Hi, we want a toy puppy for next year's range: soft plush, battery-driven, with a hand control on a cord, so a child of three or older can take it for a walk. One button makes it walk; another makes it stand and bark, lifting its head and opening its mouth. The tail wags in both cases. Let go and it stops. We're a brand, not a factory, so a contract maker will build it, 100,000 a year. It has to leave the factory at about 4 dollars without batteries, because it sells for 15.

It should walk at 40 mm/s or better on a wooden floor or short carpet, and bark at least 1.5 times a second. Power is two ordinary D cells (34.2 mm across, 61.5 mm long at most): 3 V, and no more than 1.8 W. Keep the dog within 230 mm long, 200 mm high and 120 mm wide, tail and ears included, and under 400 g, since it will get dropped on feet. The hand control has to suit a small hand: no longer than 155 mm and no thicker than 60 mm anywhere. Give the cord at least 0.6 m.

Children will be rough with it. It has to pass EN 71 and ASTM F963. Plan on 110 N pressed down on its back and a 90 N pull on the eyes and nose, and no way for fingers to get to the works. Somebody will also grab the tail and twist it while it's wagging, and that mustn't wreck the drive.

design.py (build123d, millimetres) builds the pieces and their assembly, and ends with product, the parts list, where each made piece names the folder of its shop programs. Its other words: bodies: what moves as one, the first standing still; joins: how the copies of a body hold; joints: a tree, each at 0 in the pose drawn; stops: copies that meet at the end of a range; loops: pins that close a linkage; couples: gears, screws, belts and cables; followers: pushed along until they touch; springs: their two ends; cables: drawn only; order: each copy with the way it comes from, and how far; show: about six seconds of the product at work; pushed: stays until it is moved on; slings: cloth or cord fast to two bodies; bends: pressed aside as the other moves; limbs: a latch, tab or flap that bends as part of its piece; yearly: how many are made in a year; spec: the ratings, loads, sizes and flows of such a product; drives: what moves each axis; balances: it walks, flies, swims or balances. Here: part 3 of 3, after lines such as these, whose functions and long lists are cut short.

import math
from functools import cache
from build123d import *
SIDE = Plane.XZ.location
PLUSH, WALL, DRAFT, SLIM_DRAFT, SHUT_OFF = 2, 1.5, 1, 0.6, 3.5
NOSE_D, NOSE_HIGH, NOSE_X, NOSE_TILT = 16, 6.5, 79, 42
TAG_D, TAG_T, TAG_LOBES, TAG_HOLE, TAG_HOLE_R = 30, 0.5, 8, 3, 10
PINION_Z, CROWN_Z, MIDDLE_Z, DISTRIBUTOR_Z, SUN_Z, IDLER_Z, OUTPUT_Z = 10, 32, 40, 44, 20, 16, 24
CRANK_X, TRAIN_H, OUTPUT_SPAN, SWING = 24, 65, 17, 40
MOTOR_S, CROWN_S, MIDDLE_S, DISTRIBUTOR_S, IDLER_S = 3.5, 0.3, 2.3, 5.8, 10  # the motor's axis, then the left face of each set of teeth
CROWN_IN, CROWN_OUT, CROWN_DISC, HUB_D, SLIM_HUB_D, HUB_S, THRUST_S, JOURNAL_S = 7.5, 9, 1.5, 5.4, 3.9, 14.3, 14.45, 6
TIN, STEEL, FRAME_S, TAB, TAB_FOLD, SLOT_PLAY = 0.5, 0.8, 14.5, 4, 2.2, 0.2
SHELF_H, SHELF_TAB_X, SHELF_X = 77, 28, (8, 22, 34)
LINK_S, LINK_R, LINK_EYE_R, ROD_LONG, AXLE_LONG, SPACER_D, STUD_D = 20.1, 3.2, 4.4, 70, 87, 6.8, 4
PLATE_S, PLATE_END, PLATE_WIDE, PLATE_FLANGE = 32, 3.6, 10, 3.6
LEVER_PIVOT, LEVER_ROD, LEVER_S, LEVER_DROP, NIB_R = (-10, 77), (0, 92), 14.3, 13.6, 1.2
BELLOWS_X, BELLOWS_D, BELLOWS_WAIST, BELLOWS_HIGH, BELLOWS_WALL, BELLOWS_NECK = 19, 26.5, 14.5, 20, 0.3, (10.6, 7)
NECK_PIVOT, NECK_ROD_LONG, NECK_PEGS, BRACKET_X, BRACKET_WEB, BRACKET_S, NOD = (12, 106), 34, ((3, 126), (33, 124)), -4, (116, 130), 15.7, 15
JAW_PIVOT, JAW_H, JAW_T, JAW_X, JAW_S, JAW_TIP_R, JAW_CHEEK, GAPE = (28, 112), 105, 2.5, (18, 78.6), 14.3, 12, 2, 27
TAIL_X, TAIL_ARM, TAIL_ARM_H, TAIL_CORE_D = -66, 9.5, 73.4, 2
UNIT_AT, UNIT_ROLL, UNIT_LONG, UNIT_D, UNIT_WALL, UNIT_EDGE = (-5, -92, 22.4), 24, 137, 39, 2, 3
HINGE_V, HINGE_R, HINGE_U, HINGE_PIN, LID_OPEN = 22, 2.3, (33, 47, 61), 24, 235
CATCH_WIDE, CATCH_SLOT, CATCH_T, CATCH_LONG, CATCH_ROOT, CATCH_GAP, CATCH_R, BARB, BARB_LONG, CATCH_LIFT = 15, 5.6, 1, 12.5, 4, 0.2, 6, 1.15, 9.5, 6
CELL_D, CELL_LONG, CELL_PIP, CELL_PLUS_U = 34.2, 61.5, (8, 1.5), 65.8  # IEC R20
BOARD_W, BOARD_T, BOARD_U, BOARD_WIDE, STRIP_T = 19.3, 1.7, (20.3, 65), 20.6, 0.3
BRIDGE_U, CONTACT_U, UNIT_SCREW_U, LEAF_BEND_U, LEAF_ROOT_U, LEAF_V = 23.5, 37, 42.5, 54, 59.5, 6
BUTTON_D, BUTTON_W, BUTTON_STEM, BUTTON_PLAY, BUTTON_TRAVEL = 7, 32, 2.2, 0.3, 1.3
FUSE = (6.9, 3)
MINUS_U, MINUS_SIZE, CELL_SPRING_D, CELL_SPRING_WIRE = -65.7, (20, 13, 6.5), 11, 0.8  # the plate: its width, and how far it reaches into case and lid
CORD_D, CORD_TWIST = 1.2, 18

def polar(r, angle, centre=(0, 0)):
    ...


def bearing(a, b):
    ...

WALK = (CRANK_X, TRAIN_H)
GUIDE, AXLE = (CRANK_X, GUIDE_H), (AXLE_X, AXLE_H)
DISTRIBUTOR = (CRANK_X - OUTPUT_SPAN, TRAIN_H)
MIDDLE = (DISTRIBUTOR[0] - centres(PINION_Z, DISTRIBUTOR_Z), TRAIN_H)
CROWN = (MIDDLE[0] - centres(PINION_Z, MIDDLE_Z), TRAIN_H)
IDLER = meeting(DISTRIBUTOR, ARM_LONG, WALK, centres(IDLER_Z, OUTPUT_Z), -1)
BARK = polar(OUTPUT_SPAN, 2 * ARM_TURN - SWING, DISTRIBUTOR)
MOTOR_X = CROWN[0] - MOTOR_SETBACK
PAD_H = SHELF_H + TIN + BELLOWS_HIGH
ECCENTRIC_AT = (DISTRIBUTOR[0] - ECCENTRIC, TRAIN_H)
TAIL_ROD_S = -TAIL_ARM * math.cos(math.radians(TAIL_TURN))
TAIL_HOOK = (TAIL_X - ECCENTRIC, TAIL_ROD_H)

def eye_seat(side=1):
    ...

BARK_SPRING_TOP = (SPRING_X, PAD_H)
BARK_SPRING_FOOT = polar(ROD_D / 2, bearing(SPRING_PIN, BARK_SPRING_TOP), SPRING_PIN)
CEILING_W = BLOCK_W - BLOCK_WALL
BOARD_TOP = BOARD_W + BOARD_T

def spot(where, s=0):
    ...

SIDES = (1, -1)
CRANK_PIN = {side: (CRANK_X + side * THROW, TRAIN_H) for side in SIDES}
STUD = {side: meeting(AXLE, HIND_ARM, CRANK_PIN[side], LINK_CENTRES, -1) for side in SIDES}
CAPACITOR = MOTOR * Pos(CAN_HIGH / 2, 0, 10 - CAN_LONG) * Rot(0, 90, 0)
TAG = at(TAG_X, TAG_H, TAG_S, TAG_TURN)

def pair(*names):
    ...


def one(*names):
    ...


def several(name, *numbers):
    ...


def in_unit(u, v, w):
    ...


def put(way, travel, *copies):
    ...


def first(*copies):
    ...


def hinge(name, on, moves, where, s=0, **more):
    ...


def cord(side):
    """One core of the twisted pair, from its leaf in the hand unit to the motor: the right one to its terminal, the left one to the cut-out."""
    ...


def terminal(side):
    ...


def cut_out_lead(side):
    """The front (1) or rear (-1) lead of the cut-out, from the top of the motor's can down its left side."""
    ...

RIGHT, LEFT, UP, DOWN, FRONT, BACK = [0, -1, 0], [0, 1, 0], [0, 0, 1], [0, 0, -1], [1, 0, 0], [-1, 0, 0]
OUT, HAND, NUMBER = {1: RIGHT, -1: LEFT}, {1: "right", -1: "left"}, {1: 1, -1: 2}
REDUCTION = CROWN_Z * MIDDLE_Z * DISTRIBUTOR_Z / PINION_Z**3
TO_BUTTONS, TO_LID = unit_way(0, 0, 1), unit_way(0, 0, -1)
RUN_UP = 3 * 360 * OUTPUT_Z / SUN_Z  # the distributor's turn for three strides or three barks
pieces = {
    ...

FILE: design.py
    "Cell": {"bought": "D cell R20 zinc-carbon 1.5 V 4 Ah", "finish": "#b22222 paint", "material": "steel", "grams": 95},
    "Wave washer": {"bought": "wave spring washer 5 x 2.2, 0.08 thick, 0.5 N at 0.5 mm", "finish": "stainless steel", "material": "stainless spring steel 301", "grams": 0.01},
    "Cord grip": {"bought": "crimp sleeve 5 x 3 for a cord of two cores", "finish": "aluminium", "material": "aluminium", "grams": 0.1},
    "Hinge pin": {"bought": "slotted spring pin, light, ISO 13337 2 x 24", "finish": "zinc steel", "material": "spring steel", "grams": 0.2},
    "Contact rivet": {"bought": "RIVET 2x2", "finish": "brass"},
    "Shell screw": {"bought": "TAPPING 2.2x9.5"},
    "Switch screw": {"bought": "TAPPING 2.2x6.5"},
    "Leg screw": {"bought": "TAPPING 2.2x6.5"},
}

# The covers of legs and tail move with their parts, and lie close over the openings in the body's cover; the neck's fold joins it to the head's.
bodies = {
    "frame": several("Frame side", 1, 2),
    "rotor": one("Motor rotor", "Pinion"),
    "crown": one("Crown gear"),
    "middle": one("Middle gear"),
    "distributor": one("Distributor gear", "Gear shaft", "Shaft collar", "Tail crank"),
    "selector": one("Swing arm", "Idler pin", "Wave washer"),
    "idler": ["Idler gear-1"],
    "crank": [*one("Crankshaft", "Walk gear"), *several("Crank", 1, 2), *several("Leg spacer", 1, 2), *several("Push-on washer", 1, 5)],
    "cam": ["Bark gear-1", "Gear shaft-2", "Bark cam-1"],
    "lever": [*one("Bark lever", "Neck rod"), *several("Push-on washer", 13, 14)],
    "head": [*one("Neck bracket", "Blaze", "Nape", "Nose", *pair("Head shell", "Cheek", "Muzzle", "Ear")), *several("Ear lining", 1, 2), *several("Eye", 1, 2),
             *several("Lock washer", 1, 2, 3), "Cross pin-4", "Push-on washer-12"],
    "jaw": one("Jaw", "Chin", "Tongue"),
    "tail rod": ["Tail rod-1"],
    "tail": [*one("Tail lever", "Tail core", *pair("Tail root", "Tail sleeve", "Tail tip")), *several("Tail stuffing", 1, 2), "Small push-on washer-3"],
    "lid": ["Battery lid-1"],
    "front cell": ["Cell-1"],
    "rear cell": ["Cell-2"],
    "walk button": ["Button-1"],
    "bark button": ["Button-2"],
}

joins = [
    *([*one(name), f"Frame side-{k}", "stake"] for name in ("Motor strap", "Shelf", "Tail bracket") for k in (1, 2)),
    [*one("Pinion", "Motor rotor"), "press"], [*one("Capacitor", "Motor can"), "solder"], [*one("Thermal cut-out", "Motor can"), "glue"],
    *([f"{name}-1", f"Gear shaft-{k}", "press"] for name, k in (("Distributor gear", 1), ("Tail crank", 1), ("Bark gear", 2), ("Bark cam", 2))),
    [*one("Idler pin", "Swing arm"), "press"], [*one("Walk gear", "Crankshaft"), "press"], [*one("Tail lever", "Tail core"), "press"],
    *([f"Push-on washer-{8 + k}", f"Cross pin-{k}", "press"] for k in range(1, 5)), *([f"Push-on washer-{k}", "Neck rod-1", "press"] for k in (13, 14)),
    *([f"Small push-on washer-{k}", pin, "press"] for k, pin in enumerate(("Gear pin-1", "Gear pin-2", "Tail core-1"), 1)),
    *([f"Lock washer-{k}", f"Eye-{k}", "snap"] for k in (1, 2)), ["Lock washer-3", "Nose-1", "press"],
    [*one("Bellows", "Shelf"), "snap"],
    *([*one("Neck fold", name), "sew"] for name in (*pair("Saddle", "Bib", "Cheek"), "Nape")),
    [*one(*pair("Head shell")), "glue"], [*one("Chin", "Jaw"), "glue"], [*one("Tongue", "Jaw"), "glue"], *([*one("Nose", name), "glue"] for name in pair("Muzzle")),
    *([*one(name, "Head shell right"), "glue"] for name in ("Blaze", "Nape")),
    *([*one(*pair(name)), "sew"] for name in ("Saddle", "Flank", "Bib", "Muzzle", "Tail root", "Tail sleeve", "Tail tip")),
    *([*one(a, b), "sew"] for one_side, other in (("Saddle", "Flank"), ("Saddle", "Bib"), ("Flank", "Bib"), ("Cheek", "Muzzle")) for a, b in zip(pair(one_side), pair(other))),
    *([*one(cheek, name), "sew"] for cheek in pair("Cheek") for name in ("Blaze", "Nape")), [*one("Blaze", "Nape"), "sew"],
    *([*one("Collar chain", name), "rests"] for name in pair("Saddle", "Bib")),
    *([f"Hinge pin-{k}", "Battery case-1", "press"] for k in (1, 2)),
    [*one("Cell spring", "Minus plate"), "solder"], [*one("Minus plate", "Battery case"), "glue"], [*one("Fuse", "Minus bridge"), "solder"],
]

joints = [
    hinge("walk", "frame", "crank", WALK),
    hinge("selector", "frame", "selector", DISTRIBUTOR, HUB_S, range=[-SWING, 0], holds_by=one("Wave washer", "Idler gear")),
    hinge("idler", "selector", "idler", IDLER, IDLER_S),
    hinge("distributor", "frame", "distributor", DISTRIBUTOR),
    hinge("middle", "frame", "middle", MIDDLE),
    hinge("crown", "frame", "crown", CROWN),
    {**hinge("motor", "frame", "rotor", (MOTOR_X, TRAIN_H), MOTOR_S), "axis": FRONT},
    hinge("bark", "frame", "cam", BARK),
    # The cam ends the next three ranges on their shut side; a hand can press the nose a little lower, until the jaw stops it
    hinge("bark lever", "frame", "lever", LEVER_PIVOT, range=[-LEVER_DROP, 1]),
    hinge("nod", "frame", "head", NECK_PIVOT, range=[-1, NOD]),
    hinge("jaw", "head", "jaw", JAW_PIVOT, range=[-GAPE, 1.5]),
    {**hinge("tail rod", "distributor", "tail rod", ECCENTRIC_AT, TAIL_ROD_S), "type": "turn-slide"},
    {**hinge("wag", "frame", "tail", (TAIL_X, TAIL_ARM_H)), "axis": UP},
    {"name": "lid", "type": "hinge", "on": "frame", "moves": "lid", "at": in_unit(0, HINGE_V, 0), "axis": FRONT, "range": [0, LID_OPEN], "lifted": True,
     "holds_by": one("Battery lid", "Battery case"), "after": {"catch": CATCH_LIFT}},
    *({"name": name, "type": "slide", "on": "frame", "moves": name, "at": in_unit(CONTACT_U, side * LEAF_V, CEILING_W), "axis": TO_LID, "range": [0, BUTTON_TRAVEL]}
      for name, side in (("walk button", 1), ("bark button", -1))),
    *({"name": name, "type": "slide", "on": "frame", "moves": name, "at": in_unit(CELL_PLUS_U - (k - 0.5) * CELL_LONG, 0, 0), "axis": TO_LID, "range": [0, UNIT_D],
       "comes_out": True, "after": {"catch": CATCH_LIFT, "lid": 180}, "holds_by": [f"Cell-{k}", contact]}
      for k, name, contact in ((1, "front cell", "Cell-2"), (2, "rear cell", "Cell spring-1"))),
]

loops = [
    {"between": ["tail rod", "tail"], "type": "ball", "at": spot((TAIL_HOOK[0], TAIL_ARM_H + WALL / 2), TAIL_ROD_S), "axis": UP},
]

leg_steps, dressing, head_halves = [], [], []
for side in SIDES:
    hand, k, out, w = HAND[side], NUMBER[side], OUT[side], 4 * NUMBER[side] - 4
    bodies[f"{hand} link"] = [f"Side link-{k}", f"Link stud-{k}", f"Push-on washer-{w + 2}"]
    joins += [[f"Crank-{k}", "Crankshaft-1", "press"], [f"Link stud-{k}", f"Side link-{k}", "stake"],
              *([f"Push-on washer-{w + n}", pin, "press"] for n, pin in enumerate((f"Crank-{k}", f"Link stud-{k}", "Leg rod-1", "Hind axle-1"), 1)),
              *([*one(f"{name} {hand}", f"{shell} shell {hand}"), "glue"] for name, shell in (("Saddle", "Body"), ("Flank", "Body"), ("Bib", "Body"), ("Cheek", "Head"), ("Muzzle", "Head"))),
              [f"Ear {hand}-1", f"Ear lining-{k}", "sew"], [f"Ear lining-{k}", f"Cheek {hand}-1", "sew"],
              [f"Tail stuffing-{k}", "Tail core-1", "glue"], [f"Tail tip {hand}-1", f"Tail stuffing-{k}", "glue"],
              *([*one(f"Tail {name} {hand}", f"Tail sleeve {hand}"), "sew"] for name in ("root", "tip"))]
    joints += [hinge(f"{hand} fore leg", "crank", f"{hand} fore leg", CRANK_PIN[side], side * PLATE_S), hinge(f"{hand} link", "crank", f"{hand} link", CRANK_PIN[side], side * LINK_S),
               hinge(f"{hand} hind leg", "frame", f"{hand} hind leg", AXLE, side * PLATE_S)]
    loops += [{"between": [f"{hand} fore leg", "frame"], "type": "slot", "at": spot(GUIDE, side * PLATE_S), "axis": RIGHT, "along": spot(polar(1, bearing(GUIDE, CRANK_PIN[side])))},
              {"between": [f"{hand} link", f"{hand} hind leg"], "at": spot(STUD[side], side * PLATE_S), "axis": RIGHT}]
    for end, n in (("Fore", w + 1), ("Hind", w + 3)):
        plate, inner, wad = (f"{end} {name}-{k}" for name in ("leg plate", "lining", "stuffing"))
        form, sleeve, paw = one(*(f"{end} {name} {hand}" for name in ("form", "sleeve", "paw")))
        leg, screws = f"{hand} {end.lower()} leg", several("Leg screw", n, n + 1)
        bodies[leg] = [plate, inner, form, sleeve, paw, wad, *screws]
        joins += [[sleeve, form, "glue"], [inner, sleeve, "sew"], [paw, inner, "sew"], [wad, inner, "glue"]]
        leg_steps += [{"group": leg, "steps": [first(form), put(OUT[-side], 15, plate), put(OUT[-side], 15, *screws)]}, put(out, 25, f"@{leg}")]
        dressing += [{"group": f"{leg} sock", "steps": [first(inner), put(out, 25, sleeve), put(OUT[-side], 15, wad), put(OUT[-side], 25, paw)]}, put(DOWN, 90, f"@{leg} sock")]
    leg_steps += [put(out, 25, *several("Push-on washer", *range(w + 1, w + 5)))]
    gaze = (SIDE * eye_seat(side).location).z_axis.direction
    head_halves += [{"group": f"{hand} face", "steps": [first(f"Cheek {hand}-1"), put(FRONT, 20, f"Muzzle {hand}-1"), put(out, 25, f"Ear lining-{k}"), put(out, 25, f"Ear {hand}-1")]},
                    {"group": f"{hand} head", "steps": [first(f"Head shell {hand}-1"), put(out, 45, f"@{hand} face"), put(gaze, 12, f"Eye-{k}"), put(-gaze, 8, f"Lock washer-{k}")]}]

# The covers of body, tail, legs and face are machine sewn inside out and pulled on. The seams of back, crown, muzzle and neck are closed by ladder stitch.
order = [
    first("Frame side-1"),
    {"group": "walk", "steps": [first("Crankshaft-1"), put(RIGHT, 30, "Walk gear-1")]},
    put(LEFT, 45, "@walk"),
    {"group": "selector", "steps": [first("Idler pin-1"), put(RIGHT, 10, "Idler gear-1"), put(RIGHT, 10, "Wave washer-1"), put(RIGHT, 10, "Swing arm-1")]},
    {"group": "distributor", "steps": [first("Gear shaft-1"), put(RIGHT, 30, "Distributor gear-1"), put(LEFT, 30, "Tail crank-1"), put(RIGHT, 15, "@selector")]},
    put(LEFT, 45, "@distributor"),
    put(BACK, 30, "Middle gear-1"), put(RIGHT, 40, "Gear pin-2"),
    {"group": "motor", "steps": [first(*one("Motor can", "Motor rotor")), put(UP, 10, "Capacitor-1"), put(DOWN, 10, "Thermal cut-out-1"), put(FRONT, 15, "Motor plate-1"), put(FRONT, 15, "Pinion-1"), put(BACK, 15, "Motor strap-1")]},
    put(LEFT, 45, "@motor"),
    put(LEFT, 45, "Crown gear-1"), put(RIGHT, 40, "Gear pin-1"),
    {"group": "tail pivot", "steps": [first("Tail bracket-1"), put(FRONT, 20, "Tail lever-1"), put(UP, 30, "Tail core-1"), put(DOWN, 10, "Small push-on washer-3")]},
    put(LEFT, 45, "@tail pivot"),
    {"put": ["Tail rod-1"], "in_place": "threaded"},  # its hook, which needs 1.4 of the 1.5 mm hole, is turned into the lever, and then its eye goes on the eccentric
    {"group": "voice", "steps": [first("Shelf-1"), put(UP, 15, *one("Bellows", "Reed"))]},
    put(LEFT, 45, "@voice"),
    put(LEFT, 20, "Shaft collar-1"),
    {"group": "bark", "steps": [first("Gear shaft-2"), put(RIGHT, 30, "Bark gear-1"), put(LEFT, 30, "Bark cam-1")]},
    {"put": ["@bark"], "path": [[0, 1.1, 0], [0, 0, -35]]},
    put(LEFT, 20, "Frame side-2"), put(LEFT, 10, *several("Small push-on washer", 1, 2)),
    {"group": "lever", "steps": [first("Bark lever-1"), put(RIGHT, 40, "Neck rod-1"), put(RIGHT, 10, "Push-on washer-13"), put(LEFT, 10, "Push-on washer-14")]},
    put(UP, 70, "@lever"), put(RIGHT, 40, *several("Cross pin", 1, 2)), put(LEFT, 10, *several("Push-on washer", 9, 10)),
    put(FRONT, 20, "Bark spring-1"),
    {"group": "jaw", "steps": [first("Jaw-1"), put(UP, 10, "Tongue-1"), put(DOWN, 15, "Chin-1"), put(BACK, 45, "Neck bracket-1"), put(RIGHT, 40, "Cross pin-4"), put(LEFT, 10, "Push-on washer-12")]},
    {"put": ["@jaw"], "path": [[6, 0, 5], [0, 0, 45]]},
    put(RIGHT, 40, "Cross pin-3"), put(LEFT, 10, "Push-on washer-11"),
    *(step for side, k in NUMBER.items() for step in (
        put(OUT[side], 25, f"Crank-{k}"),
        {"group": f"link {k}", "steps": [first(f"Side link-{k}"), put(OUT[side], 15, f"Link stud-{k}")]}, put(OUT[side], 25, f"@link {k}"), put(OUT[side], 25, f"Leg spacer-{k}"))),
    put(RIGHT, 90, *one("Leg rod", "Hind axle")),
    put(UP, 20, "Cord grip-2"), put(LEFT, 50, "Body shell left-1"), put(RIGHT, 50, "Body shell right-1"), put(RIGHT, 40, *several("Shell screw", 1, 2, 3, 4)),
    {"group": "body cover", "steps": [first("Flank right-1"), put(LEFT, 35, "Flank left-1"), *(put(way, 45, name) for way, names in ((UP, pair("Saddle")), (FRONT, pair("Bib"))) for name in one(*names))]},
    put(DOWN, 100, "@body cover"), put(BACK, 70, "Neck fold-1"),
    *leg_steps, *dressing,
    *(put(OUT[side], 25, f"Tail stuffing-{k}") for side, k in NUMBER.items()),
    {"group": "tail cover", "steps": [first("Tail sleeve right-1"), put(LEFT, 25, "Tail sleeve left-1"),
                                      *(put(way, 25, name) for way, names in ((BACK, pair("Tail tip")), (FRONT, pair("Tail root"))) for name in one(*names))]},
    put(BACK, 60, "@tail cover"),
    *head_halves,
    {"group": "nose", "steps": [first("Nose-1"), put(spot(polar(-1, 90 - NOSE_TILT)), 10, "Lock washer-3")]},
    put(RIGHT, 45, "@right head"), put(LEFT, 45, "@nose"), put(LEFT, 45, "@left head"),
    {"group": "crown strip", "steps": [first("Blaze-1"), put(BACK, 30, "Nape-1")]},
    put(spot(polar(1, 135)), 70, "@crown strip"),
    {"put": ["Collar chain-1"], "in_place": "opened"}, put(RIGHT, 25, "Tag-1"),
    {"group": "switch", "steps": [first("Switch plate-1"), put(TO_BUTTONS, 10, *several("Contact leaf", 1, 2)), put(TO_BUTTONS, 10, "Minus bridge-1"), put(TO_LID, 10, "Plus strip-1"),
                                  put(TO_LID, 10, *several("Contact rivet", *range(1, 7))), put(TO_BUTTONS, 10, "Fuse-1")]},
    {"group": "minus", "steps": [first("Minus plate-1"), put(FRONT, 15, "Cell spring-1")]},
    {"group": "hand unit", "steps": [first("Battery case-1"), put(TO_LID, 40, *several("Button", 1, 2), "Cord grip-1"), put(TO_LID, 40, "@switch"), put(TO_LID, 40, "Switch screw-1"),
                                     put(TO_LID, 40, "@minus"), put(TO_LID, 40, "Cell-1"), put(TO_LID, 40, "Cell-2"), put(TO_LID, 30, "Battery lid-1"),
                                     put(FRONT, 30, "Hinge pin-1"), put(BACK, 30, "Hinge pin-2")]},
    put(RIGHT, 60, "@hand unit"),
]

product = {
    "name": "A corded plush walking and barking toy dog",
    "yearly": 100000,
    "pieces": pieces,
    "bodies": bodies,
    "joins": joins,
    "joints": joints,
    "loops": loops,
    "couples": [{"follows": follows, "drive": drive, "ratio": -ratio, "between": one(*between)} for follows, drive, ratio, *between in (
        ("middle", "distributor", DISTRIBUTOR_Z / PINION_Z, "Middle gear", "Distributor gear"),
        ("crown", "middle", MIDDLE_Z / PINION_Z, "Crown gear", "Middle gear"),
        ("motor", "crown", CROWN_Z / PINION_Z, "Pinion", "Crown gear"))],
    # The idler's drag swings the selector the way the distributor turns: forward its teeth take the walk gear, backward the bark gear (68:1 to either).
    "followers": [*({"joint": name, "between": one(gear, by), "pushed": True}
                    for name, gear, by in (("idler", "Idler gear", "Distributor gear"), ("walk", "Walk gear", "Idler gear"), ("bark", "Bark gear", "Idler gear"),
                                           ("selector", "Idler gear", "Distributor gear"))),
                  *({"joint": name, "between": [piece, on], "toward": -1}
                    for name, piece, on in (("bark lever", "Bark lever-1", "Bark cam-1"), ("nod", "Neck bracket-1", "Neck rod-1"), ("jaw", "Jaw-1", "Body shell right-1")))],
    "stops": [*({"joint": "selector", "at": end, "between": one("Swing arm", "Frame side")} for end in (0, -SWING)),
              {"joint": "lid", "at": LID_OPEN, "between": one("Battery lid", "Battery case")},
              {"joint": "nod", "at": NOD, "between": ["Cross pin-4", "Frame side-1"]},
              *({"joint": name, "at": 0, "between": [f"Button-{k}", "Battery case-1"]} for k, name in enumerate(("walk button", "bark button"), 1))],
    "limbs": [{"name": "catch", "of": "Battery lid-1", "box": [[-CATCH_WIDE, -UNIT_D, -CATCH_LONG - 1], [CATCH_WIDE, -UNIT_D / 2 - 0.1, 0]],
               "at": in_unit(0, -UNIT_D / 2 - CATCH_GAP - CATCH_T / 2, 0), "axis": FRONT, "range": [0, CATCH_LIFT]}],
    "slings": [["Neck fold-1", "frame", "head"]],
    "bends": [[f"Contact leaf-{k}", f"Button-{k}"] for k in (1, 2)],
    "springs": [{"copy": "Bark spring-1", "from": ["frame", spot(BARK_SPRING_FOOT)], "to": ["lever", spot(BARK_SPRING_TOP)]},
                {"copy": "Bellows-1", "from": ["frame", spot((BELLOWS_X, SHELF_H + TIN))], "to": ["lever", spot((BELLOWS_X, PAD_H))]}],
    # The motor gives 0.8 mN m running and 2.2 stalled; three meshes pass 64 % of it at 56.3:1.
    "drives": [{"joint": "distributor", "by": one("Motor can", "Motor rotor"), "rated": 0.028, "peak": 0.079, "speed": round(7000 * 6 / REDUCTION)}],
    "balances": True,
    # One rail: two D cells, 3 V, 0.6 A running and 1.5 A stalled. Plus goes by the strip to a rivet under each leaf, minus by the black lead and the fuse
    # to the bridge over them. Each leaf feeds one core of the cord (0.2 mm2), and the cores end on the motor, the left one by way of the cut-out. A button takes its leaf from minus to plus, and
    # the current returns by the other leaf; letting go stops it, and with both buttons down none flows.
    "cables": [
        {"d": CORD_D, "finish": "#8a2420 plastic", "through": cord(1)},
        {"d": CORD_D, "finish": "#1f4a44 plastic", "through": cord(-1)},
        {"d": CORD_D, "finish": "#1f4a44 plastic", "through": [["frame", p] for p in (*cut_out_lead(-1)[::-1], spot((-51, 74.6), -2.8), terminal(-1))]},
        {"d": 0.9, "finish": "black plastic", "through": [["frame", in_unit(*p)] for p in (
            (MINUS_U + STEEL, 0, 11), (-62, 0, 15.5), (-58, 0, 17.6), (-52, 0, 17.7), (-20, 0, 17.7), (8, 0, 17.7), (16.5, 0, 17.7), (18.8, 0, 18), (19.5, 0, 19.5), (19.5, 0, 21.5), (BRIDGE_U - FUSE[0] / 2, 0, 22.8))]},
        {"d": 0.5, "finish": "tin", "through": [["frame", in_unit(BRIDGE_U, v, w)] for v, w in ((FUSE[0] / 2, 22.8), (LEAF_V, BOARD_TOP + STRIP_T + 1.3))]},
        *({"d": 0.5, "finish": "tin", "through": [["frame", list((CAPACITOR * Pos(2, side * 1, 1.1)).position)], ["frame", terminal(side)]]} for side in SIDES),
        {"d": 0.6, "finish": "#5a4632 fabric", "through": [["frame", list((TAG * Pos(TAG_HOLE_R + u, 0, w)).position)] for u, w in ((6, 1.4), (3, 0.85), (1.6, 0.8), (1.15, 0.25), (1.6, -0.3), (3, -0.35), (6, -0.3))]},
    ],
    "order": order,
    "show": [{"move": {"walk button": BUTTON_TRAVEL}, "seconds": 0.2}, {"move": {"distributor": RUN_UP, "walk": RUN_UP * SUN_Z / OUTPUT_Z}, "seconds": 2.6, "steady": True},
             {"move": {"walk button": 0, "bark button": BUTTON_TRAVEL}, "seconds": 0.3},
             {"move": {"selector": -6, "distributor": RUN_UP - 6, "walk": RUN_UP * SUN_Z / OUTPUT_Z + 4.5}, "seconds": 0.05, "steady": True},
             {"move": {"selector": -SWING, "distributor": RUN_UP - SWING}, "seconds": 0.1, "steady": True},
             {"move": {"distributor": -SWING}, "seconds": 2.6, "steady": True},
             {"move": {"bark button": 0}, "seconds": 0.2}],
    "spec": {"grams": 600, "volts": 3, "watts": 1.8, "size": [None, None, 176]},  # the mass is an estimate: dog 350 g, hand unit and cord 60 g, cells 190 g
}
